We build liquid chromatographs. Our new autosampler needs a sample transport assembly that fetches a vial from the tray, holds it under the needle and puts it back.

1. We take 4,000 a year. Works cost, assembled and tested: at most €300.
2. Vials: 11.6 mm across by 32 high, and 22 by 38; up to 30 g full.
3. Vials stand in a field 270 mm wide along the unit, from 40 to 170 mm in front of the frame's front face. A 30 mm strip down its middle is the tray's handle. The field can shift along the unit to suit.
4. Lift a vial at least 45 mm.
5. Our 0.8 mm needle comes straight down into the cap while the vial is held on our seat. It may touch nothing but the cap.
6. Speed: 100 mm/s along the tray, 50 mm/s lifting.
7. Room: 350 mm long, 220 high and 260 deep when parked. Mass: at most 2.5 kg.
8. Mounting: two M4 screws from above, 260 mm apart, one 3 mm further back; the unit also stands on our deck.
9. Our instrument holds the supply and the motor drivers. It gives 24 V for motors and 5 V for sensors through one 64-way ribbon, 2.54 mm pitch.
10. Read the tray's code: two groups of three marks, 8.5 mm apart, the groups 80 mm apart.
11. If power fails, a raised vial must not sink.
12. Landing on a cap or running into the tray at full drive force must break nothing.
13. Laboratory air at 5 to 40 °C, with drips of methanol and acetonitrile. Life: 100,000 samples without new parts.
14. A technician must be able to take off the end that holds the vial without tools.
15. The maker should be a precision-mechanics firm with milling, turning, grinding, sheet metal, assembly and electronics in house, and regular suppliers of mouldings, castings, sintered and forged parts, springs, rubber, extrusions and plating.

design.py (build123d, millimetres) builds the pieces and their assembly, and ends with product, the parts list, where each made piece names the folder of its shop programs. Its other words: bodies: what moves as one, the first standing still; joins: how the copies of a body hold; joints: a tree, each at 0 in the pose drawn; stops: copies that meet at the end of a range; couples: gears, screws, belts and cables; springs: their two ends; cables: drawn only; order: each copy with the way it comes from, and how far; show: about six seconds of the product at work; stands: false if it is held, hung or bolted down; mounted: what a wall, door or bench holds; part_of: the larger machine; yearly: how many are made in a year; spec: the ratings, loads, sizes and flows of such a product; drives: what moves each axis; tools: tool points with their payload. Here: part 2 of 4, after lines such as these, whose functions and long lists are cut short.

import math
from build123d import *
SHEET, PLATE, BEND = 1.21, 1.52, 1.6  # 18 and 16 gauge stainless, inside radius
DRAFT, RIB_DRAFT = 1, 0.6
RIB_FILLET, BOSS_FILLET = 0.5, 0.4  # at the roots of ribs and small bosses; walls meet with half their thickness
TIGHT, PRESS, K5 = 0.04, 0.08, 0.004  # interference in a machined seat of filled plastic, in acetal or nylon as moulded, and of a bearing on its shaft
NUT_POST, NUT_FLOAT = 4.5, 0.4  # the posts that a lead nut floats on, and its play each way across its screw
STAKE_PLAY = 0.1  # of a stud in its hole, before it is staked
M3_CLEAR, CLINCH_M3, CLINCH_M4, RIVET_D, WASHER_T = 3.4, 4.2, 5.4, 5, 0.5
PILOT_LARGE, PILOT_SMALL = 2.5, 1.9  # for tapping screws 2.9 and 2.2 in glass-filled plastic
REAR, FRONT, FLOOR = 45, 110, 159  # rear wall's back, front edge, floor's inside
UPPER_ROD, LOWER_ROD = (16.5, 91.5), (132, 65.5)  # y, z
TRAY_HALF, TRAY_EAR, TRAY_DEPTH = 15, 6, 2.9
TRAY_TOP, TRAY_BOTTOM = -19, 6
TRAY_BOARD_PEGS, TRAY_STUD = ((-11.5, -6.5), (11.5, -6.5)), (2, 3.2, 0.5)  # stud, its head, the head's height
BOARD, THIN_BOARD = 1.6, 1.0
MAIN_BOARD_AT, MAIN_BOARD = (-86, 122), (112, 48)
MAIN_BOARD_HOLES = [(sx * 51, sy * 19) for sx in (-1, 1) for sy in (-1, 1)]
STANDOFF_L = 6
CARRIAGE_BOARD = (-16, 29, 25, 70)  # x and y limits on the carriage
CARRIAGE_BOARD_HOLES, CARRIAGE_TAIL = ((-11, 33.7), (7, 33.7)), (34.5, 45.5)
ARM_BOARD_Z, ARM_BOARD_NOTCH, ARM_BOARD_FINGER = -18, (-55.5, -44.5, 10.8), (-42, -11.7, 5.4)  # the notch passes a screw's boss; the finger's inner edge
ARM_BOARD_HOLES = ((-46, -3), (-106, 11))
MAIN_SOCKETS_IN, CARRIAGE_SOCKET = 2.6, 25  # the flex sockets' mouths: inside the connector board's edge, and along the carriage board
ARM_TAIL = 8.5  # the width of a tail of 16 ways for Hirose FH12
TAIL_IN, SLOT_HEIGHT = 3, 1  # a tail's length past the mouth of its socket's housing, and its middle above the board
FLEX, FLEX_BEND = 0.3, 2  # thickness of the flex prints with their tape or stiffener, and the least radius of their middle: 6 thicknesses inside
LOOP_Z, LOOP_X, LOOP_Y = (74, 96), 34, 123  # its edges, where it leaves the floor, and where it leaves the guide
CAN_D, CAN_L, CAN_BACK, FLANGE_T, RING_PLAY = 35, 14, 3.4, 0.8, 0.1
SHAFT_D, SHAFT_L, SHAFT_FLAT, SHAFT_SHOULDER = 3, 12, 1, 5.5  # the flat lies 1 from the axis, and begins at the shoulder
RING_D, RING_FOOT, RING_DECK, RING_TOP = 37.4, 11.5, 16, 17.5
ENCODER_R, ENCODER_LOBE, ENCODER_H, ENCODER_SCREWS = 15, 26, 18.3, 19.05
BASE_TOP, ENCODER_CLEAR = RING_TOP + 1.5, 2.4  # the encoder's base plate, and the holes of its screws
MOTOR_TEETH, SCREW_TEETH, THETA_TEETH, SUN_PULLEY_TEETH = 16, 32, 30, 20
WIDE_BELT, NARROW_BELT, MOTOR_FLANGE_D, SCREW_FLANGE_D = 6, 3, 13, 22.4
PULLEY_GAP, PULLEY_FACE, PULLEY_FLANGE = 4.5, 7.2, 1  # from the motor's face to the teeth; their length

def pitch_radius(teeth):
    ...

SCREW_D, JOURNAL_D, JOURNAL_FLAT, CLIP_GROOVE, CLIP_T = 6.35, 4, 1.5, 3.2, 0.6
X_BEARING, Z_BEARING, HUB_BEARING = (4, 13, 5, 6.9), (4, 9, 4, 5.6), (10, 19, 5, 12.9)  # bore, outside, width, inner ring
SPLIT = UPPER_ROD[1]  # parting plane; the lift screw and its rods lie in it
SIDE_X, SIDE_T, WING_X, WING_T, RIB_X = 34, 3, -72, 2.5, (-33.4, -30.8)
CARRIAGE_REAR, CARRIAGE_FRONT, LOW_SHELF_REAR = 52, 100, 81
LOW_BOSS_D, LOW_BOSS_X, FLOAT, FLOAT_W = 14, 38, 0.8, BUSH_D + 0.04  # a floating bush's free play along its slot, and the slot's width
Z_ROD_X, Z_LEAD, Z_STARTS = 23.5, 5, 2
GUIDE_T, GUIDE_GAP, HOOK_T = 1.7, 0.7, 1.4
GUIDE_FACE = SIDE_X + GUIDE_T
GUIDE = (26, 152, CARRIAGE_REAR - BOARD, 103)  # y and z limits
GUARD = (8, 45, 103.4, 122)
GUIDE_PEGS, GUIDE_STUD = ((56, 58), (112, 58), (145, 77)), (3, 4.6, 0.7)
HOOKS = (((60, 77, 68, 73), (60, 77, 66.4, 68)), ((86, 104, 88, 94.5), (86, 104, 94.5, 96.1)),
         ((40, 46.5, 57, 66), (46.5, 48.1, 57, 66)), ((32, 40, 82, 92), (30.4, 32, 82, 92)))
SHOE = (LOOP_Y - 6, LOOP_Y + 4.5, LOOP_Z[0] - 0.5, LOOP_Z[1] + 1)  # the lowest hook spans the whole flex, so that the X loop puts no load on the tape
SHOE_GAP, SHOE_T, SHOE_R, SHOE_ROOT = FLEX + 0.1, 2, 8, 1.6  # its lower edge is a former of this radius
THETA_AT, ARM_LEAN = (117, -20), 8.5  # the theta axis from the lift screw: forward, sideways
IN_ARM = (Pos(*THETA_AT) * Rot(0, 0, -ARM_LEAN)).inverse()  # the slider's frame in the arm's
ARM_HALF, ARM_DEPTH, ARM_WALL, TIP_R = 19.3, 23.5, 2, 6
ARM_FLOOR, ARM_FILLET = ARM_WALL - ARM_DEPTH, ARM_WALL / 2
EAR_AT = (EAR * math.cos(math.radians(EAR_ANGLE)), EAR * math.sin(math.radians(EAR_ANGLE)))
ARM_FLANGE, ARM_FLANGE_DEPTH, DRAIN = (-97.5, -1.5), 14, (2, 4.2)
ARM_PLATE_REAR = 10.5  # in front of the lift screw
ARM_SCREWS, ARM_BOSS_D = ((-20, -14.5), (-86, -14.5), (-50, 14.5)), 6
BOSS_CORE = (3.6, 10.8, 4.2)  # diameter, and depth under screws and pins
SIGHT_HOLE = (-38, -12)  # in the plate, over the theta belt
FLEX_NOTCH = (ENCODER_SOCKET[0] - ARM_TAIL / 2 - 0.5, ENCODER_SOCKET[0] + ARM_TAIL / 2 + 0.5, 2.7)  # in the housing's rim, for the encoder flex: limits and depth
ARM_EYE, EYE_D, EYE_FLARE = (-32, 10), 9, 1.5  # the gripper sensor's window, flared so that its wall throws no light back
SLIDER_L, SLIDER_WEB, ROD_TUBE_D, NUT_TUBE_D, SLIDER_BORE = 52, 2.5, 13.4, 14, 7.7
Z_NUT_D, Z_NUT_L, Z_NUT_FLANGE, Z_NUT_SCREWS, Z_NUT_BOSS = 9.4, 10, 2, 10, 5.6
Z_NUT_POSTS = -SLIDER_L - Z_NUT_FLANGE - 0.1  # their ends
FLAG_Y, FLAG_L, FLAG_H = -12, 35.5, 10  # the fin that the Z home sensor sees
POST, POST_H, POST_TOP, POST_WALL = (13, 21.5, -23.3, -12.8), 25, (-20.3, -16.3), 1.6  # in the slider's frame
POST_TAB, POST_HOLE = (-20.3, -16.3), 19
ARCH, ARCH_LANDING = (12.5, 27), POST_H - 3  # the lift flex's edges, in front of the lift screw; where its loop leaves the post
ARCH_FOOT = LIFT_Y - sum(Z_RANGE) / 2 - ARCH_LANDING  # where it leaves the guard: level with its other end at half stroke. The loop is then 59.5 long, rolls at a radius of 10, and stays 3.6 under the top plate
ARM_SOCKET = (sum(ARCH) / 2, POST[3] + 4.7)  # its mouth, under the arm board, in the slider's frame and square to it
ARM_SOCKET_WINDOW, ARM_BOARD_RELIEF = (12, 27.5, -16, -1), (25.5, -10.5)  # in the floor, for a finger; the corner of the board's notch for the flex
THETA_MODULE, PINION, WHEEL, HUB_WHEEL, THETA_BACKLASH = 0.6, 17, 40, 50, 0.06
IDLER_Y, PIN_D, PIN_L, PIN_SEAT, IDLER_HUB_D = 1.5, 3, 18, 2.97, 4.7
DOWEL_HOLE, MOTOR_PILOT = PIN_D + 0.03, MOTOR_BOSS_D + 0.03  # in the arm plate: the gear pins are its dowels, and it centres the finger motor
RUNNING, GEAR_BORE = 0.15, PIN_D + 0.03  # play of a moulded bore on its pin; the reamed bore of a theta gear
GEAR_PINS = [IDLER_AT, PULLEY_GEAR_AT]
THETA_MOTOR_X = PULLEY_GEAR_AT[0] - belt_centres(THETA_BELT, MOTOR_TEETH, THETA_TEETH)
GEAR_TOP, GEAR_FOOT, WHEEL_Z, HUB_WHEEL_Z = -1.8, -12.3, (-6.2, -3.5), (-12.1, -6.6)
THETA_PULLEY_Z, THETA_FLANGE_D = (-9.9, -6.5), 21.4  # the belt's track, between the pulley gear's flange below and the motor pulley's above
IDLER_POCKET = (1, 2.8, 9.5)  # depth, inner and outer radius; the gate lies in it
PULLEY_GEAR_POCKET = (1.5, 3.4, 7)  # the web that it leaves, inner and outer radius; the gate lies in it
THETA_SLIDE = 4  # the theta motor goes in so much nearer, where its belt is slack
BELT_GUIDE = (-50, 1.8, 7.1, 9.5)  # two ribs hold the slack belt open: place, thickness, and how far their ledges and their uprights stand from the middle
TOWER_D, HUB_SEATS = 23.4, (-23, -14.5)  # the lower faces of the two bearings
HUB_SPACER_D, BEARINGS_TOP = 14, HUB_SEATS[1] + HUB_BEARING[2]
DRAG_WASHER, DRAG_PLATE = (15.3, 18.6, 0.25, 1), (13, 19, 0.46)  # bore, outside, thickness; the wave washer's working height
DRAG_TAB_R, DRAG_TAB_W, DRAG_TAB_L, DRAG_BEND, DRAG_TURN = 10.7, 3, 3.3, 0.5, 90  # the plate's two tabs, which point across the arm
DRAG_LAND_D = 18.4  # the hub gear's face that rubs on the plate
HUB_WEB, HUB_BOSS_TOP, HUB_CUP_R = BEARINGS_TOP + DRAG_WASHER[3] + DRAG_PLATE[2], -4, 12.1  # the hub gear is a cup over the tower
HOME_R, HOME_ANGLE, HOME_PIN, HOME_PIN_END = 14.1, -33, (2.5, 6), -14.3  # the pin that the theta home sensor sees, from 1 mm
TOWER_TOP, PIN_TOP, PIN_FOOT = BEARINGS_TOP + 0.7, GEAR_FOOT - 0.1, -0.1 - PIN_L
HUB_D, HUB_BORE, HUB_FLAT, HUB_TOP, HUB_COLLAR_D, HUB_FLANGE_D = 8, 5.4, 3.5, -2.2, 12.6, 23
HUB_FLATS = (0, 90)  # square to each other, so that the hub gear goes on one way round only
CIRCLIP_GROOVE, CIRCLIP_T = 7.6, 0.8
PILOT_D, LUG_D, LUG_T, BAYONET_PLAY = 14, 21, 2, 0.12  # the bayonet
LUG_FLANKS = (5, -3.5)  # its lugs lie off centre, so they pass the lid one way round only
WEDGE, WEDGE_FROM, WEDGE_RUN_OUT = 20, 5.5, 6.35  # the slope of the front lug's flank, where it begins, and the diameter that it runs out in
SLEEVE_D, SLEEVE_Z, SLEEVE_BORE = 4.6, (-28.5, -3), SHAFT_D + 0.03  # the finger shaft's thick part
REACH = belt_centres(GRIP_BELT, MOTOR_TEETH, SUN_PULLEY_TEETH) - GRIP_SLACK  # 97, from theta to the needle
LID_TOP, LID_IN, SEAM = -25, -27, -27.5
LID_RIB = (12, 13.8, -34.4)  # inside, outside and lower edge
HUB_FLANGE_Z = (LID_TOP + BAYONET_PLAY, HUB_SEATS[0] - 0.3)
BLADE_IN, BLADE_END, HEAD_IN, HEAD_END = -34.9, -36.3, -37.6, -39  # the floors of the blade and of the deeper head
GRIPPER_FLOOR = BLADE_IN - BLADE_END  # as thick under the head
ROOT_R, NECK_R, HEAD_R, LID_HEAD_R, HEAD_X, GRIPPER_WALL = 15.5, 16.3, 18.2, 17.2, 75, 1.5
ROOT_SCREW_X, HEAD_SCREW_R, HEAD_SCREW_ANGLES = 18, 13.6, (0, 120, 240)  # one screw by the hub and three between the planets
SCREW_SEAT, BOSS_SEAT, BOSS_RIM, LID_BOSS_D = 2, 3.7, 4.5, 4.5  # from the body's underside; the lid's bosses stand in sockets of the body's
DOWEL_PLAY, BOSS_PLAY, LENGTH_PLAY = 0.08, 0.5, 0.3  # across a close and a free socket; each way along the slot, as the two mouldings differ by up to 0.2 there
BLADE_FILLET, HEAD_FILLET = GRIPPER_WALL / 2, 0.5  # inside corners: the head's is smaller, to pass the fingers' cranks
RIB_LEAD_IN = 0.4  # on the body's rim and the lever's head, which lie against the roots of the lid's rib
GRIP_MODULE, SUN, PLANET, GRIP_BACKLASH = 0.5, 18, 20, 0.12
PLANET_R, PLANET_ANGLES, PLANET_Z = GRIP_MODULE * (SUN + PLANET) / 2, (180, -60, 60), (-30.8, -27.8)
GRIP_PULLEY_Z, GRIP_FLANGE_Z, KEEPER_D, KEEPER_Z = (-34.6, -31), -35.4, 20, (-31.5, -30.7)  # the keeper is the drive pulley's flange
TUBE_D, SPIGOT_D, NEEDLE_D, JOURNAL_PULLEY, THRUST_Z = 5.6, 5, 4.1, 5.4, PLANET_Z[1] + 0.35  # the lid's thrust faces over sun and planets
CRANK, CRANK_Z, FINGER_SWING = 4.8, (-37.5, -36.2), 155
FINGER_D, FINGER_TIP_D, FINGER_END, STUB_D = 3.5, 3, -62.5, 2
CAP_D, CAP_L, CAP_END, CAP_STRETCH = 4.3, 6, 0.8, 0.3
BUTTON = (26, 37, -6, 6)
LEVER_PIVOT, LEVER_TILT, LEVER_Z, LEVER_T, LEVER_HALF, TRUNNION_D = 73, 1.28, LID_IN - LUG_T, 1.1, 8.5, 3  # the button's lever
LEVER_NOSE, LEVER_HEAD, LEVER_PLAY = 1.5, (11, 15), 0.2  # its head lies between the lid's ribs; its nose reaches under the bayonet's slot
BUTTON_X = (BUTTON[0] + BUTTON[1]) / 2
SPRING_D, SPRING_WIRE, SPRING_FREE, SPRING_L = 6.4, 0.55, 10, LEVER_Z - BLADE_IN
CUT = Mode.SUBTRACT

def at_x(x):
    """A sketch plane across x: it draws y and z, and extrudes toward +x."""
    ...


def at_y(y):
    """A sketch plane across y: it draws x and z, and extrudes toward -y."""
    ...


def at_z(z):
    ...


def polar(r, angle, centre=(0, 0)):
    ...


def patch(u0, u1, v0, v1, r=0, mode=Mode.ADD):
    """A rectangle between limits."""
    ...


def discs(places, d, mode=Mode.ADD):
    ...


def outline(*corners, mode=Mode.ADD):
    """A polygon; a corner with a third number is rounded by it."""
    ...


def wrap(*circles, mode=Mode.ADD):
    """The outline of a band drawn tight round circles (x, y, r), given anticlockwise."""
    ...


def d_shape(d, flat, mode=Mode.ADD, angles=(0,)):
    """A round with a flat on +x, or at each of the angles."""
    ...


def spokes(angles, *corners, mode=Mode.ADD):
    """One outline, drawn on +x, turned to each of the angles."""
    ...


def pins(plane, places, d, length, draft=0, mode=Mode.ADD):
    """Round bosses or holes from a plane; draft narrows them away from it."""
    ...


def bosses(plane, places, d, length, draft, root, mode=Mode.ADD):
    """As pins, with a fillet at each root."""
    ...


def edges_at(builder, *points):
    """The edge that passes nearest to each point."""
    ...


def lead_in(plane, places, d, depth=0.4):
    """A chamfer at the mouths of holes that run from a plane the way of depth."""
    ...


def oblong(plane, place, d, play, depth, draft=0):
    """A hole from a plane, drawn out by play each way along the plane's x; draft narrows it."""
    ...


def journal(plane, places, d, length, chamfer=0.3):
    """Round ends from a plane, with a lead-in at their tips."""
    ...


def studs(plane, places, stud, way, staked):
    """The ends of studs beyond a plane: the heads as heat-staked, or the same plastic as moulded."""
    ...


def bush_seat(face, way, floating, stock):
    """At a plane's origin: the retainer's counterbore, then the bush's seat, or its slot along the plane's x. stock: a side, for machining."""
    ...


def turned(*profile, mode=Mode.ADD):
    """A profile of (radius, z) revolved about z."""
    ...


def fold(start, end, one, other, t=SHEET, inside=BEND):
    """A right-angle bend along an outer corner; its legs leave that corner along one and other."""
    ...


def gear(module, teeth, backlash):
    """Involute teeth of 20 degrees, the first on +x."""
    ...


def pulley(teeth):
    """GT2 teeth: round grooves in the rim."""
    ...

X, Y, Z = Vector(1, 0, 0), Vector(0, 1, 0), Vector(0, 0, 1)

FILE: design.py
def flex_guide(staked):
    """Heat-staked through the carriage's side; hooks hold the flex, the X loop hangs from its shoe, and a guard stands beside the lift's loop."""
    over = GUIDE_FACE + GUIDE_GAP
    with BuildPart() as guide:
        with BuildSketch(at_x(SIDE_X)):
            patch(*GUIDE, 2)
            patch(GUARD[0], GUIDE[0] + 3, CARRIAGE_FRONT - 0.5, GUIDE[3])
            discs([LOWER_ROD], LOW_BOSS_D + 0.6, CUT)
            for window in (SHOE, *(tongue for tongue, _ in HOOKS)):  # the core forms each hook through a window
                patch(*window, mode=CUT)
        extrude(amount=GUIDE_T)
        with BuildSketch(at_y(CARRIAGE_TAIL[1] + 0.5)):  # a nose for the branch that goes round to the board
            r = FLEX_BEND - FLEX / 2
            patch(SIDE_X - 1, GUIDE_FACE, GUIDE[2], GUIDE[2] + r)
            discs([(GUIDE_FACE - r, GUIDE[2] + r)], 2 * r, CUT)
        extrude(amount=CARRIAGE_TAIL[1] - CARRIAGE_TAIL[0] + 1, mode=CUT)
        for tongue, root in HOOKS:
            with BuildSketch(at_x(GUIDE_FACE)):
                patch(*root)
            extrude(amount=GUIDE_GAP + HOOK_T)
            with BuildSketch(at_x(over)):
                patch(*tongue)
            extrude(amount=HOOK_T)
        (top, lip, rear, front), under = SHOE, GUIDE_FACE + SHOE_GAP
        with BuildSketch(at_x(GUIDE_FACE)):
            patch(top, lip, rear - SHOE_ROOT, rear)
        extrude(amount=SHOE_GAP + SHOE_T)
        with BuildSketch(at_z(rear)):
            discs([(under + SHOE_R, LOOP_Y)], 2 * SHOE_R)
            patch(under, under + SHOE_T, top, LOOP_Y)
            patch(under, under + SHOE_T, top, lip, mode=Mode.INTERSECT)
        extrude(amount=front - rear)
        with BuildSketch(at_x(GUIDE_FACE)):
            outline((GUARD[0], CARRIAGE_FRONT - 0.5), (GUIDE[0], CARRIAGE_FRONT - 0.5), (GUIDE[0], SPLIT + 2), (GUIDE[0] + 3, SPLIT + 2), (GUIDE[0] + 3, GUARD[2]), (GUARD[0], GUARD[2]))
        extrude(amount=GUIDE_GAP + HOOK_T)
        with BuildSketch(at_x(over)):
            outline((GUARD[0], GUARD[2]), (GUARD[1], GUARD[2], 2), (GUARD[1], GUARD[3], 2), (GUARD[0], GUARD[3], 2))
        extrude(amount=HOOK_T)
        for y, z in GUIDE_PEGS:
            wall_there = SIDE_T - (SPLIT - z) * math.tan(math.radians(RIB_DRAFT))
            pins(at_x(SIDE_X), [(y, z)], GUIDE_STUD[0], -wall_there)
            studs(at_x(SIDE_X - wall_there), [(y, z)], GUIDE_STUD, -1, staked)
    return guide.part


def make_flex_guide():
    return flex_guide(True)


# ---------------------------------------------------------------- lift arm
def in_arm(x, y):
    """A point of the slider's frame, in the arm's."""
    return tuple((IN_ARM * Pos(x, y)).position)[:2]


def arm_outline(inset, rear):
    """The arm in plan, with its rear edge so far in front of the lift screw."""
    r, lean = 3.5, math.radians(ARM_LEAN)
    x0, y0 = in_arm(rear + r, 0)
    left, right = [(x0 - (y - y0) * math.tan(lean), y, r - inset) for y in (r - ARM_HALF, ARM_HALF - r)]
    wrap(left, (0, 0, ARM_HALF - inset), (*EAR_AT, TIP_R - inset), (0, 0, ARM_HALF - inset), right)


SLIDER_RODS = [in_arm(0, s * Z_ROD_X) for s in (-1, 1)]
Z_NUT_PLACES = [in_arm(0, s * Z_NUT_SCREWS) for s in (-1, 1)]


def slider_plane(z):
    return Plane(IN_ARM * Pos(0, 0, z))


# on the slider: two bushes for the leading rod, and a floating one for the other
Z_BUSH_SEATS = [Plane((0, y, z), Y, Z * way) for y, z, way in ((-Z_ROD_X, -PLATE, 1), (-Z_ROD_X, -SLIDER_L, -1), (Z_ROD_X, -PLATE, 1))]


def arm_housing(stock):
    """A tub for the theta train, in one with the three tubes of the slider. stock: a side, in the seats that are machined."""
    rim, foot, floor, centre, screw = at_z(-PLATE), at_z(-SLIDER_L), at_z(ARM_FLOOR), [(0, 0)], [in_arm(0, 0)]
    (bore, outside, width, _), sunk = HUB_BEARING, at_z(ARM_FLOOR - RIB_FILLET)
    with BuildPart() as housing:
        with BuildSketch(rim):
            arm_outline(0, -SLIDER_WEB / 2)
        extrude(amount=PLATE - ARM_DEPTH, taper=DRAFT)
        fillet(housing.edges().group_by(Axis.Z)[0], 1)
        with BuildPart(mode=CUT) as room:  # the tub's room; the slider's tubes stand in it with the core's draft
            with BuildSketch(rim):
                arm_outline(ARM_WALL, -0.4)
            extrude(amount=PLATE + ARM_FLOOR, taper=DRAFT)
            fillet(room.edges().group_by(Axis.Z)[0], ARM_FILLET)
            for places, d in ((SLIDER_RODS, ROD_TUBE_D), (screw, NUT_TUBE_D), (Z_NUT_PLACES, Z_NUT_BOSS)):
                bosses(floor, places, d + 0.5, -PLATE - ARM_FLOOR, RIB_DRAFT, SLIDER_WEB / 2, CUT)
        with BuildSketch(sunk):  # the screws' bosses are joined to the wall, and cored from below
            for x, y in ARM_SCREWS:
                discs([(x, y)], ARM_BOSS_D)
                patch(x - ARM_BOSS_D / 2, x + ARM_BOSS_D / 2, y, math.copysign(ARM_HALF - 1.2, y))
        extrude(amount=-PLATE - sunk.origin.Z, taper=RIB_DRAFT)
        fillet(housing.edges(Select.NEW), RIB_FILLET)
        at, thick, ledge, upright = BELT_GUIDE
        with BuildPart():  # the belt's guides
            for reach, top in ((ledge, THETA_PULLEY_Z[0] - 0.1), (upright, THETA_PULLEY_Z[1] + 1.5)):
                with BuildSketch(sunk):
                    for side in (-1, 1):
                        patch(at - thick / 2, at + thick / 2, side * reach, side * (ARM_HALF - 1.2))
                extrude(amount=top - sunk.origin.Z, taper=RIB_DRAFT)
        fillet(housing.edges(Select.NEW), RIB_FILLET)
        with BuildSketch(rim):  # room for the arm plate's bend, and a drain notch
            patch(ARM_FLANGE[0] - 0.5, ARM_FLANGE[1] + 0.5, -ARM_HALF - 1, ARM_WALL - ARM_HALF + 0.2)
            patch(*DRAIN, -ARM_HALF - 1, ARM_WALL - ARM_HALF + 1)
        extrude(amount=-BEND - 0.6, mode=CUT)
        with BuildSketch(rim):
            patch(*FLEX_NOTCH[:2], ARM_HALF - ARM_WALL - 1, ARM_HALF + 1)
        extrude(amount=-FLEX_NOTCH[2], mode=CUT)
        # slider
        with BuildSketch(slider_plane(-PLATE)):
            patch(-SLIDER_WEB / 2 - 0.4, SLIDER_WEB / 2 + 0.2, -Z_ROD_X, Z_ROD_X)
        extrude(amount=PLATE - SLIDER_L, taper=RIB_DRAFT)
        with BuildSketch(slider_plane(-PLATE)):
            patch(-FLAG_L, 0, FLAG_Y - 1.25, FLAG_Y + 1.25)
        extrude(amount=-FLAG_H, taper=DRAFT)
        pins(rim, SLIDER_RODS, ROD_TUBE_D, PLATE - SLIDER_L, RIB_DRAFT)
        pins(rim, screw, NUT_TUBE_D, PLATE - SLIDER_L, RIB_DRAFT)
        pins(rim, Z_NUT_PLACES, Z_NUT_BOSS, PLATE + Z_NUT_POSTS, RIB_DRAFT)
        for face, way in ((rim, -1), (foot, 1)):
            pins(face, SLIDER_RODS + screw, SLIDER_BORE, way * (SLIDER_L - PLATE) / 2, RIB_DRAFT, CUT)
        for seat in Z_BUSH_SEATS:
            bush_seat(Plane(IN_ARM * seat.location), -1, seat is Z_BUSH_SEATS[2], stock)
        pins(foot, screw, Z_NUT_D + 2 * NUT_FLOAT + 0.3, Z_NUT_L + 0.5, RIB_DRAFT, CUT)
        pins(at_z(Z_NUT_POSTS), Z_NUT_PLACES, PILOT_SMALL, 10.5, RIB_DRAFT, CUT)
        # tower of the hub's bearings, and bosses for pins and board
        bosses(floor, centre, TOWER_D, TOWER_TOP - ARM_FLOOR, DRAFT, ARM_FILLET)
        pins(at_z(TOWER_TOP), centre, outside - TIGHT - 2 * stock, HUB_SEATS[1] - TOWER_TOP, mode=CUT)
        pins(at_z(HUB_SEATS[0]), centre, HUB_FLANGE_D + 1, -ARM_DEPTH - HUB_SEATS[0], mode=CUT)
        pins(at_z(HUB_SEATS[0]), centre, outside - TIGHT - 2 * stock, width, mode=CUT)
        pins(at_z(HUB_SEATS[0]), centre, outside - 2.6, 2 * width, RIB_DRAFT, CUT)
        lead_in(at_z(TOWER_TOP), centre, outside - TIGHT, -0.4)
        lead_in(at_z(HUB_SEATS[0]), centre, outside - TIGHT, 0.4)
        rim_r, half = TOWER_D / 2 + 0.5, DRAG_TAB_W / 2 + 0.1
        for r, z in ((DRAG_TAB_R - 0.15, HUB_WEB - DRAG_TAB_L - 0.3), (outside / 2 - 0.5, BEARINGS_TOP)):  # slots for the drag plate's tabs, and room for their bends
            with BuildSketch(at_z(z)):
                spokes((DRAG_TURN, DRAG_TURN + 180), (r, -half), (rim_r, -half), (rim_r, half), (r, half))
            extrude(amount=TOWER_TOP - z, taper=-RIB_DRAFT, mode=CUT)
        bosses(floor, GEAR_PINS, 7.4, PIN_TOP - ARM_FLOOR, DRAFT, ARM_FILLET)
        pins(at_z(PIN_TOP), GEAR_PINS, PIN_SEAT - 2 * stock, PIN_FOOT - PIN_TOP, mode=CUT)
        pins(at_z(PIN_FOOT), GEAR_PINS, PIN_SEAT - 0.4, -ARM_DEPTH - PIN_FOOT, mode=CUT)  # to push the pins out
        bosses(floor, ARM_BOARD_HOLES, 5, ARM_BOARD_Z - ARM_FLOOR, DRAFT, BOSS_FILLET)
        pins(at_z(ARM_BOARD_Z), ARM_BOARD_HOLES, PILOT_SMALL, -ARM_DEPTH - ARM_BOARD_Z, mode=CUT)
        bosses(floor, [EAR_AT], 2 * (TIP_R - ARM_WALL) + 1, -PLATE - ARM_FLOOR, RIB_DRAFT, RIB_FILLET)
        pins(rim, [*ARM_SCREWS, EAR_AT], PILOT_LARGE, -9.5, RIB_DRAFT, CUT)
        pins(at_z(-ARM_DEPTH), [*ARM_SCREWS, EAR_AT], BOSS_CORE[0], BOSS_CORE[1], DRAFT, CUT)
        pins(at_z(-ARM_DEPTH), GEAR_PINS, BOSS_CORE[0], BOSS_CORE[2], DRAFT, CUT)
        pins(floor, [ARM_EYE], EYE_D, -ARM_WALL, mode=CUT)
        lead_in(at_z(-ARM_DEPTH), [ARM_EYE], EYE_D, EYE_FLARE)
        with BuildSketch(slider_plane(-ARM_DEPTH)):
            patch(*ARM_SOCKET_WINDOW, 3)
        extrude(amount=ARM_WALL, taper=DRAFT, mode=CUT)
    return housing.part


def make_arm_housing():
    return arm_housing(0)


THETA_EARS = [(THETA_MOTOR_X + s * EAR_AT[0], s * EAR_AT[1]) for s in (1, -1)]
FINGER_EAR = (-EAR_AT[0], -EAR_AT[1])  # tapped, as the idler's hub leaves no room for a nut


def arm_plate(stock):
    """Lid of the housing and seat of both motors, dowelled on the gear pins; its flange stiffens the arm. No cable passes a closed hole in it, and the theta motor's slot passes the pulley.
    stock: a side, in the pilot that is bored."""
    side = -ARM_HALF - PLATE - 0.4
    knee = side + BEND + PLATE
    with BuildPart() as plate:
        with BuildSketch():
            arm_outline(0, ARM_PLATE_REAR)
            patch(*ARM_FLANGE, side, knee, mode=CUT)
            for x, way in zip(ARM_FLANGE, (-1, 1)):
                patch(x, x + way * 1.6, side, knee + 0.8, mode=CUT)
            discs([(0, 0)], MOTOR_PILOT - 2 * stock, CUT)
            discs(GEAR_PINS, DOWEL_HOLE, CUT)
            wrap(*[(THETA_MOTOR_X + x, 0, MOTOR_FLANGE_D / 2 + 0.4) for x in (-0.6, THETA_SLIDE)], mode=CUT)
            discs([*ARM_SCREWS, EAR_AT], M3_CLEAR, CUT)
            discs(THETA_EARS, CLINCH_M3, CUT)
            discs([FINGER_EAR], 3, CUT)
            with Locations(SIGHT_HOLE):
                SlotOverall(5.4, 3.4, mode=CUT)
            with Locations(IN_ARM):
                patch(ARM_PLATE_REAR - 1, ARM_SOCKET[0] + ARM_TAIL / 2 + 1, POST[3] - 0.3, POST[3] + 1.7, 0.5, CUT)
                for x in (POST[0], POST[1] - POST_WALL):
                    patch(x - STAKE_PLAY, x + POST_WALL + STAKE_PLAY, POST_TAB[0] - STAKE_PLAY, POST_TAB[1] + STAKE_PLAY, mode=CUT)
        extrude(amount=-PLATE)
        fold((ARM_FLANGE[0], side, 0), (ARM_FLANGE[1], side, 0), Y, -Z, PLATE)
        with BuildSketch(at_y(side + PLATE)):
            outline((ARM_FLANGE[0], -BEND - PLATE), (ARM_FLANGE[0], -ARM_FLANGE_DEPTH, 2.5), (ARM_FLANGE[1], -ARM_FLANGE_DEPTH, 2.5), (ARM_FLANGE[1], -BEND - PLATE))
        extrude(amount=PLATE)
    return plate.part


def make_arm_plate():
    return arm_plate(0)


def flex_post(staked):
    """A hollow horn, heat-staked to the arm plate, over which the lift's loop lies when the arm is up."""
    x0, x1, y0, y1 = POST
    with BuildPart() as post:
        with BuildSketch():
            patch(*POST)
        with BuildSketch(at_z(POST_H)):
            patch(x0 + 0.5, x1 - 0.5, *POST_TOP)
        loft()
        fillet(post.edges().group_by(Axis.Z)[-1].filter_by(Axis.X), 1.5)
        with BuildSketch():
            patch(x0 + POST_WALL, x1 - POST_WALL, y0 + POST_WALL, y1 - POST_WALL)
        with BuildSketch(at_z(POST_H - 2.5)):
            patch(x0 + POST_WALL + 0.4, x1 - POST_WALL - 0.4, POST_TOP[0] + 1.2, POST_TOP[1] - 1.2)
        loft(mode=CUT)
        pins(at_z(POST_H), [(POST_HOLE, sum(POST_TOP) / 2)], 1.2, -1.5, DRAFT, CUT)
        tabs, size = [(x, sum(POST_TAB) / 2) for x in (x0 + POST_WALL / 2, x1 - POST_WALL / 2)], (POST_WALL, POST_TAB[1] - POST_TAB[0])
        head, high = [v + 1.2 for v in size], 0.5
        with BuildSketch():
            with Locations(*tabs):
                Rectangle(*size)
        extrude(amount=-PLATE - (0 if staked else high * math.prod(head) / math.prod(size)))
        if staked:
            with BuildSketch(at_z(-PLATE)):
                with Locations(*tabs):
                    Rectangle(*head)
            extrude(amount=-high)
    return post.part


def make_flex_post():
    return flex_post(True)


def make_encoder_adapter():
    """Centres on the motor's can; the two screws of the encoder's base pass its bosses into the motor's back."""
    r, can = RING_D / 2, CAN_D / 2 + RING_PLAY
    with BuildPart() as adapter:
        turned((can + 0.3, RING_FOOT), (r, RING_FOOT), (r - 0.1, RING_TOP - 0.4), (r - 0.5, RING_TOP), (4.5, RING_TOP), (4.5, RING_DECK),
               (can - 0.8, RING_DECK), (can - 0.7, CAN_L), (can, CAN_L), (can, RING_FOOT + 0.3))
        pins(at_z(RING_DECK), ENCODER_HOLES, 5, CAN_L - RING_DECK, DRAFT)
        pins(at_z(RING_TOP), ENCODER_HOLES, ENCODER_CLEAR, CAN_L - RING_TOP, mode=CUT)
        with BuildSketch(at_z(RING_TOP)):  # windows round the encoder
            spokes((45, 90, 270, 315), (ENCODER_R + 0.2, -1.2), (ENCODER_R + 1.6, -1.2), (ENCODER_R + 1.6, 1.2), (ENCODER_R + 0.2, 1.2))
        extrude(amount=RING_DECK - RING_TOP, mode=CUT)
    return adapter.part


ENCODER_HOLES = [(0, s * ENCODER_SCREWS / 2) for s in (-1, 1)]


def make_motor_pulley():
    """Its teeth start at z = 0, with a lead-in for the belt. It is pressed on the shaft's flat, either way round, up to the shoulder."""
    r, end = pitch_radius(MOTOR_TEETH), -PULLEY_FACE - PULLEY_FLANGE
    with BuildPart() as wheel:
        with BuildSketch():
            pulley(MOTOR_TEETH)
        extrude(amount=-PULLEY_FACE)
        turned((r - 0.9, 0), (r, 0), (r, -0.9), mode=CUT)
        pins(at_z(-PULLEY_FACE), [(0, 0)], MOTOR_FLANGE_D, -PULLEY_FLANGE)
        with BuildSketch():
            d_shape(SHAFT_D - PRESS, SHAFT_FLAT - PRESS / 2)
        extrude(amount=end, mode=CUT)
        pins(Plane.XY, [(0, 0)], SHAFT_D + 0.1, PULLEY_GAP - SHAFT_SHOULDER, mode=CUT)
        lead_in(Plane.XY, [(0, 0)], SHAFT_D + 0.1, -0.3)
        lead_in(at_z(end), [(0, 0)], SHAFT_D - PRESS, 0.3)
    return wheel.part


def cored(z, depth, inner, outer):
    """A ring pocket that leaves hub, web and rim of one thickness."""
    lean = abs(depth) * math.tan(math.radians(2))
    turned((inner, z), (outer, z), (outer - lean, z + depth), (inner + lean, z + depth), mode=CUT)


def make_screw_pulley():
    """Pressed on the journal's flat, up to the shoulder. Its flange lies opposite the motor pulley's, so the belt is held both ways, and slips on over its free end."""
    with BuildPart() as wheel:
        with BuildSketch():
            pulley(SCREW_TEETH)
        extrude(amount=-PULLEY_FACE)
        pins(Plane.XY, [(0, 0)], SCREW_FLANGE_D, PULLEY_FLANGE)
        cored(-PULLEY_FACE, PULLEY_FACE - 1.2, 4, 7.6)
        with BuildSketch(at_z(PULLEY_FLANGE)):
            d_shape(JOURNAL_D - PRESS, JOURNAL_FLAT - PRESS / 2)
        extrude(amount=-PULLEY_FACE - PULLEY_FLANGE, mode=CUT)
        lead_in(at_z(PULLEY_FLANGE), [(0, 0)], JOURNAL_D - PRESS, -0.3)
    return wheel.part


def gear_bore(stock):
    """stock: a side, for reaming."""
    pins(at_z(GEAR_FOOT), [(0, 0)], GEAR_BORE - 2 * stock, GEAR_TOP - GEAR_FOOT, mode=CUT)
    lead_in(at_z(GEAR_FOOT), [(0, 0)], GEAR_BORE, 0.3)


def pulley_gear(stock):
    """First wheel of the theta train: the belt lies on its flange, with the pinion above."""
    (low, high), (web, *radii) = THETA_PULLEY_Z, PULLEY_GEAR_POCKET
    under = low - 0.9
    with BuildPart() as wheel:
        pins(at_z(under), [(0, 0)], THETA_FLANGE_D, low - under)
        with BuildSketch(at_z(low)):
            pulley(THETA_TEETH)
        extrude(amount=high - low)
        with BuildSketch(at_z(high)):
            gear(THETA_MODULE, PINION, THETA_BACKLASH)
        extrude(amount=GEAR_TOP - high)
        cored(under, high - under - web, *radii)
        pins(at_z(under), [(0, 0)], 6.8, GEAR_FOOT - under, 2)
        gear_bore(stock)
    return wheel.part


def make_pulley_gear():
    return pulley_gear(0)


def idler_gear(stock):
    with BuildPart() as wheel:
        with BuildSketch(at_z(GEAR_FOOT)):
            gear(THETA_MODULE, PINION, THETA_BACKLASH)
        extrude(amount=WHEEL_Z[0] - GEAR_FOOT)
        with BuildSketch(at_z(WHEEL_Z[0])):
            gear(THETA_MODULE, WHEEL, THETA_BACKLASH)
        extrude(amount=WHEEL_Z[1] - WHEEL_Z[0])
        pins(at_z(WHEEL_Z[1]), [(0, 0)], IDLER_HUB_D, GEAR_TOP - WHEEL_Z[1])
        cored(WHEEL_Z[1], -IDLER_POCKET[0], *IDLER_POCKET[1:])
        gear_bore(stock)
    return wheel.part


def make_idler_gear():
    return idler_gear(0)


HOME_AT = polar(HOME_R, HOME_ANGLE)

def make_hub_gear():
    """Keyed to the hub's flats; a land under its web rubs on the drag plate. It is black, so that the home sensor sees only the bright pin, which stands where no teeth mesh."""
    (low, high), centre, mouth = HUB_WHEEL_Z, [(0, 0)], at_z(HOME_PIN_END + 0.7)
    with BuildPart() as wheel:
        with BuildSketch(at_z(low)):
            gear(THETA_MODULE, HUB_WHEEL, THETA_BACKLASH)
        extrude(amount=high - low)
        pins(at_z(low), centre, 2 * HUB_CUP_R, HUB_WEB + 0.15 - low, DRAFT, CUT)
        pins(at_z(HUB_WEB), centre, DRAG_LAND_D, high - HUB_WEB)
        pins(at_z(BEARINGS_TOP), centre, HUB_COLLAR_D, HUB_BOSS_TOP - BEARINGS_TOP)
        pins(at_z(high), [HOME_AT], 4.4, mouth.origin.Z - high, RIB_DRAFT)
        pins(mouth, [HOME_AT], HOME_PIN[0] - PRESS, HOME_PIN[1] - 0.7, mode=CUT)
        with BuildSketch(at_z(HUB_BOSS_TOP)):
            d_shape(HUB_D - PRESS, HUB_FLAT - PRESS / 2, angles=HUB_FLATS)
        extrude(amount=BEARINGS_TOP - HUB_BOSS_TOP, mode=CUT)
        lead_in(at_z(BEARINGS_TOP), centre, HUB_D - PRESS)
    return wheel.part


def make_drag_plate():
    """The fixed face of the swing's brake (z = 0). Its tabs stand in the tower's slots, so the wave washer under it only presses, and nothing rubs but the acetal gear"""
    (bore, outside, t), half = DRAG_PLATE, DRAG_TAB_W / 2
    knee = DRAG_BEND + t
    with BuildPart() as plate:
        with BuildSketch():
            Circle(outside / 2)
            Rectangle(2 * (DRAG_TAB_R - DRAG_BEND), DRAG_TAB_W)
            Circle(bore / 2, mode=CUT)
        extrude(amount=-t)
        for side in (-1, 1):
            fold((side * (DRAG_TAB_R + t), -half, 0), (side * (DRAG_TAB_R + t), half, 0), X * -side, -Z, t, DRAG_BEND)
            with BuildSketch(at_x(side * DRAG_TAB_R)):
                outline((-half, -knee), (-half, -DRAG_TAB_L, 0.6), (half, -DRAG_TAB_L, 0.6), (half, -knee))
            extrude(amount=side * t)
    return plate.part


HUB_FLATS_END = BEARINGS_TOP - 0.3
HUB_GROOVE = (HUB_BOSS_TOP, HUB_BOSS_TOP + CIRCLIP_T + 0.1)


def wedge_flank(z):
    """Where the front lug and the lever's wedge meet, at a height."""
    return LUG_FLANKS[0] - (LID_IN - z) * math.tan(math.radians(WEDGE))


def make_theta_hub():
    """Hollow, for the finger shaft; its foot is the bayonet on which the gripper hangs."""
    r, seat, lugs, (low, high) = HUB_D / 2, (HUB_BEARING[0] + K5) / 2, LID_IN - LUG_T, HUB_FLANGE_Z
    with BuildPart() as hub:
        turned((HUB_BORE / 2, HUB_TOP), (r - 0.3, HUB_TOP), (r, HUB_TOP - 0.3), (r, HUB_GROOVE[1]), (CIRCLIP_GROOVE / 2, HUB_GROOVE[1]), (CIRCLIP_GROOVE / 2, HUB_GROOVE[0]),
               (r, HUB_GROOVE[0]), (r, HUB_FLATS_END), (seat - 0.5, HUB_FLATS_END), (seat, HUB_FLATS_END - 0.5), (seat, HUB_SEATS[0]), (HUB_COLLAR_D / 2, HUB_SEATS[0]),
               (HUB_COLLAR_D / 2, high), (HUB_FLANGE_D / 2, high), (HUB_FLANGE_D / 2, low), (PILOT_D / 2, low), (PILOT_D / 2, LID_IN), (LUG_D / 2, LID_IN), (LUG_D / 2, lugs), (HUB_BORE / 2, lugs))
        with BuildSketch(at_z(HUB_TOP)):
            spokes(HUB_FLATS, (HUB_FLAT, -HUB_D), (HUB_D, -HUB_D), (HUB_D, HUB_D), (HUB_FLAT, HUB_D))
        extrude(amount=HUB_FLATS_END - HUB_TOP, mode=CUT)
        with BuildSketch(at_z(lugs)):
            for flank in LUG_FLANKS:
                patch(-LUG_D, LUG_D, flank, math.copysign(LUG_D, flank))
        extrude(amount=LUG_T, mode=CUT)
        with BuildSketch(at_z(lugs)):
            wrap(*[(x, wedge_flank(lugs) + WEDGE_RUN_OUT / 2, WEDGE_RUN_OUT / 2) for x in (WEDGE_FROM, LUG_D)])
        slope = Vector(0, LUG_FLANKS[0] - wedge_flank(lugs), LUG_T)
        extrude(amount=slope.length, dir=slope.normalized(), mode=CUT)
    return hub.part


SHAFT_END = BLADE_END + 0.4


def make_finger_shaft():
    """Bonded over the flat of the finger motor's shaft with retaining compound; its own flat end slides into the gripper's pulley."""
    r, end, bore = SLEEVE_D / 2, SHAFT_D / 2 - 0.02, SLEEVE_BORE
    with BuildPart() as shaft:
        turned((0, SHAFT_END), (end - 0.3, SHAFT_END), (end, SHAFT_END + 0.3), (end, SLEEVE_Z[0]), (r - 0.3, SLEEVE_Z[0]), (r, SLEEVE_Z[0] + 0.3), (r, SLEEVE_Z[1]),
               (bore / 2 + 0.3, SLEEVE_Z[1]), (bore / 2, SLEEVE_Z[1] - 0.3), (bore / 2, -SHAFT_L - 1), (0, -SHAFT_L - 1.9))
        with BuildSketch(at_z(SHAFT_END)):
            patch(SHAFT_FLAT - 0.02, SHAFT_D, -SHAFT_D, SHAFT_D)
        extrude(amount=GRIP_PULLEY_Z[1] + 1.5 - SHAFT_END, mode=CUT)
    return shaft.part


# ---------------------------------------------------------------- gripper
PLANET_PLACES = [polar(PLANET_R, a, (REACH, 0)) for a in PLANET_ANGLES]
GRIPPER_SCREWS = [((ROOT_SCREW_X, 0), BLADE_END), *((polar(HEAD_SCREW_R, a, (REACH, 0)), HEAD_END) for a in HEAD_SCREW_ANGLES)]  # place, and the body's underside there
BOSS_SOCKETS = ((DOWEL_PLAY, LENGTH_PLAY), (DOWEL_PLAY, 0), (BOSS_PLAY, 0), (BOSS_PLAY, 0))  # in that order: play across, and each way along a slot


def gripper_shell(blade_z, head_z, head, inset, edges=(0, 0), mode=Mode.ADD):
    """The arm's blade and its wider head, from the seam to these heights; edges round the far side of each."""
    blade = ((0, 0, ROOT_R - inset), (REACH, 0, NECK_R - inset))
    corner = 2.5 - inset / 3
    cheeks = [(HEAD_X + inset + corner, s * (head - inset - corner - 0.1), corner) for s in (1, -1)]
    for circles, z, edge in zip((blade, (*cheeks, (REACH, 0, head - inset))), (blade_z, head_z), edges):
        with BuildSketch(at_z(SEAM)) as plan:
            wrap(*circles)
        solid = extrude(plan.sketch, amount=z - SEAM, taper=DRAFT, mode=Mode.PRIVATE).solid()
        add(solid.fillet(edge, solid.edges().group_by(Axis.Z)[0 if z < SEAM else -1]) if edge else solid, mode=mode)


def make_gripper_lid():
    """Hangs on the hub's bayonet, and carries the needle tube and the fingers' upper journals. Its deep rib takes the lift's push from the head to the hub."""
    under, head, (inner, outer, edge), (stop, back) = at_z(LID_IN), [(REACH, 0)], LID_RIB, LUG_FLANKS
    start, toe, lean = LENGTH_PLAY / 2, RIB_FILLET + 0.1, (LID_IN - edge) * math.tan(math.radians(RIB_DRAFT))
    with BuildPart() as lid:
        gripper_shell(LID_TOP, LID_TOP, LID_HEAD_R, 0.25, (1.6, 1.6))
        with BuildSketch(under):
            discs([(0, 0)], inner + outer)
            patch(0, REACH, -(inner + outer) / 2, (inner + outer) / 2)
        extrude(amount=SEAM - LID_IN, mode=CUT)
        with BuildPart(mode=CUT) as recess:
            pins(under, head, 2 * (LID_HEAD_R - GRIPPER_WALL), edge - LID_IN)
            fillet(recess.edges().group_by(Axis.Z)[-1], RIB_FILLET)
        with BuildSketch(at_x(start)) as rib:  # its round end stands back from the body's wall, for the play in length
            for side in (-1, 1):
                outline((side * (inner - toe), LID_IN + toe), (side * (inner - toe), LID_IN), (side * inner, LID_IN, RIB_FILLET), (side * (inner + lean), edge),
                        (side * (outer - lean), edge), (side * outer, SEAM, RIB_FILLET), (side * (outer + toe), SEAM), (side * (outer + toe), LID_IN + toe))
        extrude(amount=GRIPPER_SCREWS[-1][0][0] - start)
        revolve(rib.sketch.faces().sort_by(Axis.Y)[-1], Axis((start, 0, 0), Z), 180)
        pins(under, head, 8, THRUST_Z - LID_IN)
        pins(under, PLANET_PLACES, 5, THRUST_Z - LID_IN)
        pins(at_z(THRUST_Z), PLANET_PLACES, STUB_D + RUNNING, 1.7, mode=CUT)
        lead_in(at_z(THRUST_Z), PLANET_PLACES, STUB_D + RUNNING, 0.3)
        pins(at_z(LID_TOP), head, SPIGOT_D - TIGHT, -3, mode=CUT)
        with BuildSketch(under):  # the rear lug's stop, and a rib that bars the wrong way; both keep the drive pulley in its journal while the arm is off
            patch(1 - inner, -stop - 0.2, stop, stop + 2)
            patch(0.2 - back, 2.2 - back, 0.5 - PILOT_D / 2, -inner - 0.5)
        extrude(amount=KEEPER_Z[1] + 0.3 - LID_IN, taper=RIB_DRAFT)
        with BuildSketch(under):  # forks for the lever's trunnions
            with Locations((LEVER_PIVOT, 0)), GridLocations(TRUNNION_D + 1.5, LEVER_HALF + inner + 0.7, 2, 2):
                Rectangle(1.4, inner + 0.3 - LEVER_HALF)
        extrude(amount=LEVER_Z - TRUNNION_D / 2 - LID_IN)
        with BuildSketch(under):  # their seats
            with Locations((LEVER_PIVOT, 0)), GridLocations(0, LEVER_HALF + inner + 0.7, 1, 2):
                Rectangle(TRUNNION_D + 1.5, inner + 0.3 - LEVER_HALF)
        extrude(amount=LEVER_Z + TRUNNION_D / 2 + 0.05 - LID_IN)
        for place, z in GRIPPER_SCREWS:
            long = LID_IN - z - BOSS_SEAT
            bosses(under, [place], LID_BOSS_D + 2 * long * math.tan(math.radians(RIB_DRAFT)), -long, RIB_DRAFT, BOSS_FILLET)
            pins(at_z(z + BOSS_SEAT), [place], PILOT_SMALL, long, RIB_DRAFT, CUT)
        with BuildSketch(under):  # the wedge presses the hub's pilot to the -y side of its hole
            Circle(LUG_D / 2 + 0.2)
            patch(-stop - 0.2, 0.2 - back, -LUG_D, LUG_D, mode=Mode.INTERSECT)
            discs([(0, BAYONET_PLAY / 2)], PILOT_D + BAYONET_PLAY)
            patch(BUTTON[0] - 0.25, BUTTON[1] + 0.25, BUTTON[2] - 0.25, BUTTON[3] + 0.25, 1.25)
        extrude(amount=LID_TOP - LID_IN, mode=CUT)
        lead_in(at_z(LID_TOP), [(0, BAYONET_PLAY / 2)], PILOT_D + BAYONET_PLAY, -0.4)
    return lid.part


def finger_slots():
    """One arc for each finger; they meet in the needle's passage."""
    discs([(REACH, 0)], 7)
    for place, angle in zip(PLANET_PLACES, PLANET_ANGLES):
        arc = Edge.make_three_point_arc(*(polar(CRANK, angle + 180 + swing, place) for swing in (-2, FINGER_SWING / 2, FINGER_SWING + 2)))
        SlotArc(arc, FINGER_D + 0.5)


def make_gripper_body():
    floor, under = at_z(BLADE_IN), at_z(BLADE_END)
    with BuildPart() as body:
        gripper_shell(BLADE_END, HEAD_END, HEAD_R, 0, (1.2, 1.2))
        fillet(edges_at(body, (HEAD_X, 0, BLADE_END)), BLADE_FILLET)
        gripper_shell(BLADE_IN, HEAD_IN, HEAD_R, GRIPPER_WALL, (BLADE_FILLET, HEAD_FILLET), CUT)
        chamfer(body.faces().sort_by(Axis.Z)[-1].inner_wires()[0].edges(), RIB_LEAD_IN)
        for (place, z), (play, slot) in zip(GRIPPER_SCREWS, BOSS_SOCKETS):
            rim, socket = at_z(z + BOSS_RIM), LID_BOSS_D + play
            bosses(at_z(z + GRIPPER_FLOOR), [place], 7.4, BOSS_RIM - GRIPPER_FLOOR, DRAFT, BOSS_FILLET)
            pins(at_z(z), [place], 4.7, SCREW_SEAT, mode=CUT)
            oblong(at_z(z), place, 2.5, slot, BOSS_SEAT)
            oblong(rim, place, socket, slot, BOSS_SEAT - BOSS_RIM)
            oblong(rim, place, socket + 0.8, slot, -0.4, 45)
        oblong(under, (0, 0), JOURNAL_PULLEY + 0.2, LENGTH_PLAY / 2, BLADE_IN - BLADE_END)  # drawn out, as the finger shaft places the pulley along the arm
        oblong(floor, (0, 0), JOURNAL_PULLEY + 0.8, LENGTH_PLAY / 2, -0.3, 45)
        bosses(floor, [(LEVER_PIVOT, 0)], 2.4, LEVER_Z - TRUNNION_D / 2 - 0.1 - BLADE_IN, RIB_DRAFT, BOSS_FILLET)  # shuts the lever into its forks
        with BuildSketch(at_z(HEAD_END)):
            finger_slots()
            discs(PLANET_PLACES, STUB_D + RUNNING)
        extrude(amount=GRIPPER_FLOOR + HEAD_FILLET, mode=CUT)
        lead_in(at_z(HEAD_IN), PLANET_PLACES, STUB_D + RUNNING, -0.3)
    return body.part


def make_release_button():
    """A lever with a wedge at its nose. The bayonet's front lug presses it down as the arm goes on; a quarter turn later the rear lug meets the lid's stop,
    and the wedge springs up between the front lug and the lid's rib, where it leaves no play. Pressed, it drops below the lug, and the arm turns off.
    It is drawn at mid-travel: it can rise 0.8 before its nose meets the lid, and bite 0.8 lower, so it takes up 0.3 either way. Friction on its two faces locks it."""
    _, _, y0, y1 = BUTTON
    sleeve, rib, top, side, nose, (a, b) = 5, 1.2, LEVER_Z + LEVER_T, LID_RIB[0], LUG_FLANKS[0] + 1, LEVER_HEAD
    stop = BLADE_IN + (LEVER_PIVOT - BUTTON_X + sleeve / 2) * math.sin(math.radians(LEVER_TILT))
    with BuildPart() as button:
        with BuildSketch(at_z(LEVER_Z)):
            outline((LEVER_NOSE, side, 1), (b, side, 1), (b + 3, LEVER_HALF, 2), (LEVER_PIVOT, LEVER_HALF), (LEVER_PIVOT, -LEVER_HALF), (b + 3, -LEVER_HALF, 2),
                    (b, LEVER_PLAY - side, 1), (a, LEVER_PLAY - side, 1), (a, nose), (LEVER_NOSE, nose, 1))
            discs([(ROOT_SCREW_X, 0)], LID_BOSS_D + 1, CUT)
        extrude(amount=LEVER_T)
        with BuildSketch(at_x(0)):  # its head rises past the fillets of the lid's rib
            for way in (-1, 1):
                outline((way * side, top), (way * (side - RIB_LEAD_IN), top), (way * side, top - RIB_LEAD_IN))
        extrude(amount=b + 3, mode=CUT)
        with BuildSketch(at_x(WEDGE_FROM + 0.5)):
            outline((nose, LEVER_Z), (wedge_flank(LEVER_Z), LEVER_Z), (wedge_flank(top), top), (nose, top))
        extrude(amount=a - WEDGE_FROM - 0.5)
        with BuildSketch(at_z(LEVER_Z)):
            for way in (-1, 1):
                patch(a + 0.5, LEVER_PIVOT - TRUNNION_D, way * (LEVER_HALF - rib), way * LEVER_HALF)
        extrude(amount=-3, taper=RIB_DRAFT)
        journal(at_y(0), [(LEVER_PIVOT, LEVER_Z)], TRUNNION_D, side - 0.5)
        journal(at_y(0), [(LEVER_PIVOT, LEVER_Z)], TRUNNION_D, 0.5 - side)
        with BuildSketch(at_z(top)):
            patch(*BUTTON, 1)
        extrude(amount=LID_TOP - 0.4 - top)
        with BuildSketch(at_z(LID_TOP - 0.4)):  # its grip lies flush with the lid
            with Locations((BUTTON_X, 0)), GridLocations(1.9, 0, 5, 1):
                Rectangle(0.9, y1 - y0 - 2)
        extrude(amount=0.3)
        pins(at_z(LEVER_Z), [(BUTTON_X, 0)], sleeve, stop - LEVER_Z, RIB_DRAFT)  # guides the spring, and ends the stroke
        pins(at_z(stop), [(BUTTON_X, 0)], 2.5, top - stop, RIB_DRAFT, CUT)
    return button.part


def make_button_spring():
    with BuildPart() as spring:
        turned((SPRING_D / 2 - SPRING_WIRE, 0), (SPRING_D / 2, 0), (SPRING_D / 2, SPRING_L), (SPRING_D / 2 - SPRING_WIRE, SPRING_L))
    return spring.part


def make_gripper_pulley():
    """Stays in the gripper, on a journal of its own and under the lid's two stops, when that is taken off."""
    low, (high, top), end = BLADE_IN + 0.1, KEEPER_Z, BLADE_END + 0.1
    with BuildPart() as wheel:
        with BuildSketch(at_z(low)):
            pulley(MOTOR_TEETH)
        extrude(amount=high - low)
        pins(at_z(high), [(0, 0)], KEEPER_D, top - high)
        journal(at_z(low), [(0, 0)], JOURNAL_PULLEY, end - low)
        with BuildSketch(at_z(top)):
            d_shape(SHAFT_D + 0.06, SHAFT_FLAT + 0.03)
        extrude(amount=end - top, mode=CUT)
        lead_in(at_z(top), [(0, 0)], SHAFT_D + 0.06, -0.4)
    return wheel.part


def make_sun_wheel():
    low, high = GRIP_PULLEY_Z
    with BuildPart() as wheel:
        with BuildSketch(at_z(high)):
            gear(GRIP_MODULE, SUN, GRIP_BACKLASH)
        extrude(amount=PLANET_Z[1] - high)
        with BuildSketch(at_z(low)):
            pulley(SUN_PULLEY_TEETH)
        extrude(amount=high - low)
        pins(at_z(low), [(0, 0)], 14.4, GRIP_FLANGE_Z - low)
        pins(at_z(GRIP_FLANGE_Z), [(0, 0)], TUBE_D + RUNNING, PLANET_Z[1] - GRIP_FLANGE_Z, mode=CUT)
    return wheel.part


TUBE_FLANGE = (GRIP_FLANGE_Z - 0.5, GRIP_FLANGE_Z - 0.05, 7)  # underside, top, diameter


def make_needle_tube():
    """The sun's axle; the needle passes through it. Its knurled spigot is pressed into the lid, up to the shoulder."""
    low, high, flange = TUBE_FLANGE
    with BuildPart() as tube:
        turned((NEEDLE_D / 2, low), (flange / 2, low), (flange / 2, high), (TUBE_D / 2, high), (TUBE_D / 2, THRUST_Z), (SPIGOT_D / 2, THRUST_Z),
               (SPIGOT_D / 2, LID_TOP - 0.2), (SPIGOT_D / 2 - 0.2, LID_TOP), (NEEDLE_D / 2, LID_TOP))
    return tube.part


def make_planet():
    """A dimple marks the tooth that points to the sun when the fingers are shut."""
    low, high = PLANET_Z
    with BuildPart() as wheel:
        with BuildSketch(at_z(low)):
            gear(GRIP_MODULE, PLANET, GRIP_BACKLASH)
            d_shape(SHAFT_D - PRESS, SHAFT_FLAT - PRESS / 2, CUT)
        extrude(amount=high - low)
        lead_in(at_z(low), [(0, 0)], SHAFT_D - PRESS, 0.3)
        pins(at_z(low), [(3.4, 0)], 1, 0.3, 45, CUT)
    return wheel.part


def make_finger():
    """A crank of hardened steel, which bears the slide's full push: its shaft carries the planet, its pin is the finger."""
    low, high = CRANK_Z
    pivot = [(0, 0)]
    with BuildPart() as finger:
        with BuildSketch(at_z(low)):
            wrap((0, 0, 2.5), (CRANK, 0, 2.1))
        extrude(amount=high - low)
        pins(at_z(high), pivot, 3.8, PLANET_Z[0] - high, RIB_DRAFT)
        with BuildSketch(at_z(PLANET_Z[0])):
            d_shape(SHAFT_D, SHAFT_FLAT)
        extrude(amount=PLANET_Z[1] + 0.1 - PLANET_Z[0])
        chamfer(finger.edges().group_by(Axis.Z)[-1].filter_by(GeomType.CIRCLE), 0.3)
        journal(at_z(PLANET_Z[1]), pivot, STUB_D - 0.02, 1.8)
        journal(at_z(low), pivot, STUB_D - 0.02, HEAD_END - low)
        with Locations((CRANK, 0, FINGER_END)):
            Cone(FINGER_TIP_D / 2, FINGER_D / 2, low - FINGER_END, align=(Align.CENTER, Align.CENTER, Align.MIN))
        chamfer(finger.edges().group_by(Axis.Z)[0], 0.3)
    return finger.part


def make_finger_cap():
    """Origin at the finger's tip."""
    mouth = FINGER_TIP_D + (FINGER_D - FINGER_TIP_D) * (CAP_L - CAP_END) / (CRANK_Z[0] - FINGER_END)
    with BuildPart() as cap:
        turned((0, -CAP_END), (CAP_D / 2 - 0.08, -CAP_END), (CAP_D / 2, CAP_L - CAP_END), ((mouth - CAP_STRETCH) / 2, CAP_L - CAP_END), ((FINGER_TIP_D - CAP_STRETCH) / 2, 0), (0, 0))
        fillet(cap.edges().filter_by(GeomType.CIRCLE).sort_by(Axis.Z)[0], 0.7)
    return cap.part


# ---------------------------------------------------------------- boards
def make_connector_board():
    with BuildPart() as board:
        with BuildSketch():
            RectangleRounded(*MAIN_BOARD, 2)
            discs(MAIN_BOARD_HOLES, 3.2, CUT)
        extrude(amount=BOARD)
    return board.part


def make_tray_board():
    with BuildPart() as board:
        with BuildSketch():
            patch(-TRAY_HALF, TRAY_HALF, TRAY_TOP, TRAY_BOTTOM, 1)
            discs(TRAY_BOARD_PEGS, TRAY_STUD[0] + STAKE_PLAY, CUT)
        extrude(amount=THIN_BOARD)
    return board.part


def make_carriage_board():
    with BuildPart() as board:
        with BuildSketch():
            patch(*CARRIAGE_BOARD, 1.5)
            discs(CARRIAGE_BOARD_HOLES, 2.4, CUT)
        extrude(amount=BOARD)
    return board.part


def make_arm_board():
    """Its finger reaches past the gear pins to the hub gear's home pin; notches pass the belt's guides and the arm flex."""
    (a, b, y), (root, tip, inner), (at, thick, ledge, _) = ARM_BOARD_NOTCH, ARM_BOARD_FINGER, BELT_GUIDE
    with BuildPart() as board:
        with BuildSketch():
            outline((-109.5, 15, 1), (-109.5, -10.8), (root, -10.8, 1), (root, inner, 1), (tip, inner, 1), (-6, 11, 1), (-6, 14.2, 1), (b, 15, 1), (b, y, 1), (a, y, 1), (a, 15, 1))
            for side in (-1, 1):
                patch(at - thick / 2 - 0.6, at + thick / 2 + 0.6, side * (ledge - 0.5), side * (y + 2), 1, CUT)
            with Locations(IN_ARM):
                patch(0, ARM_BOARD_RELIEF[0], POST[2], ARM_BOARD_RELIEF[1], 1, CUT)
            discs(ARM_BOARD_HOLES, 2.4, CUT)
        extrude(amount=THIN_BOARD)
    return board.part


# ---------------------------------------------------------------- flat cables, where they lie still
def ribbon(plane, width, *path, r=FLEX_BEND):
    """A band along a path in the plane, with rounded turns."""
    line = Wire.make_polygon(path, close=False)
    if len(path) > 2:
        line = line.fillet_2d(r, [line.vertices().sort_by_distance(p)[0] for p in path[1:-1]])
    section = Face(line.offset_2d(FLEX / 2))
    extrude(plane * section, amount=width, dir=plane.z_dir)


MAIN_TAIL, X_TAIL, X_RUN, X_RISER = (-96, -69), (-62, -53), (56.5, 65), (123.5, 132)
X_RISER_END = 60
BOARD_BACK = REAR + SHEET - STANDOFF_L - BOARD
BOARD_EDGE = MAIN_BOARD_AT[1] + MAIN_BOARD[1] / 2
ON_FLOOR = FLOOR - FLEX / 2


def board_tail(edges, start):
    """From the floor out through the rear wall, and up into its socket on the connector board."""
    slot = BOARD_BACK - SLOT_HEIGHT
    ribbon(at_x(edges[0]), edges[1] - edges[0], (ON_FLOOR, start), (ON_FLOOR, slot), (BOARD_EDGE - MAIN_SOCKETS_IN - TAIL_IN, slot), r=4)


def make_main_flex():
    """The harness is one print: this is its stretch in the frame, up to the X loop."""
    with BuildPart() as flex:
        with BuildSketch(at_y(FLOOR)):
            outline((MAIN_TAIL[0], 55), (MAIN_TAIL[1], 55), (MAIN_TAIL[1], LOOP_Z[0], 3), (LOOP_X, LOOP_Z[0]), (LOOP_X, LOOP_Z[1]), (MAIN_TAIL[0], LOOP_Z[1], 12))
        extrude(amount=FLEX)
        board_tail(MAIN_TAIL, 56)
    return flex.part


def make_x_motor_flex():
    with BuildPart() as flex:
        with BuildSketch(at_y(FLOOR)):
            outline((X_TAIL[0], 52), (X_TAIL[1], 52), (X_TAIL[1], X_RUN[0], 2), (X_RISER[0], X_RUN[0], 3), (X_RISER[0], 52), (X_RISER[1], 52), (X_RISER[1], X_RUN[1], 8), (X_TAIL[0], X_RUN[1], 6))
        extrude(amount=FLEX)
        board_tail(X_TAIL, 53)
        ribbon(at_x(X_RISER[0]), X_RISER[1] - X_RISER[0], (ON_FLOOR, 53), (ON_FLOOR, REAR - FLEX / 2), (X_RISER_END, REAR - FLEX / 2), r=3)
    return flex.part


def make_carriage_flex():
    """The harness's stretch between its two loops. It climbs the guide from under the shoe; one branch goes round to the carriage board in a slack bow, one forward to the lift's loop."""
    a, b = SPLIT + ARCH[0], SPLIT + ARCH[1]
    with BuildPart() as flex:
        with BuildSketch(at_x(GUIDE_FACE)):
            outline((LOOP_Y, LOOP_Z[0]), (115, LOOP_Z[0], 2), (109, 68.4, 2), (46, 68.4, 1), (46, 53), (27, 53, 1), (27, 79, 3), (33, 81, 1), (33, 93.5, 1), (ARCH_FOOT + 1.5, 94, 2), (ARCH_FOOT + 1.5, a, 1),
                    (ARCH_FOOT, a), (ARCH_FOOT, b), (58, b, 12), (58, 94, 2), (109, 94, 2), (115, LOOP_Z[1], 2), (LOOP_Y, LOOP_Z[1]))
        extrude(amount=FLEX)
        side, slot = GUIDE_FACE + FLEX / 2, GUIDE[2] - SLOT_HEIGHT
        bow = slot - 1.2
        ribbon(at_y(CARRIAGE_TAIL[1]), CARRIAGE_TAIL[1] - CARRIAGE_TAIL[0], (side, 54), (side, bow), (CARRIAGE_SOCKET + 6, bow), (CARRIAGE_SOCKET + 3, slot), (CARRIAGE_SOCKET - TAIL_IN, slot))
    return flex.part


def post_side(z):
    """The middle of the flat cable that lies on the post's leaning side."""
    return POST[3] + (POST_TOP[1] - POST[3]) * z / POST_H + FLEX / 2
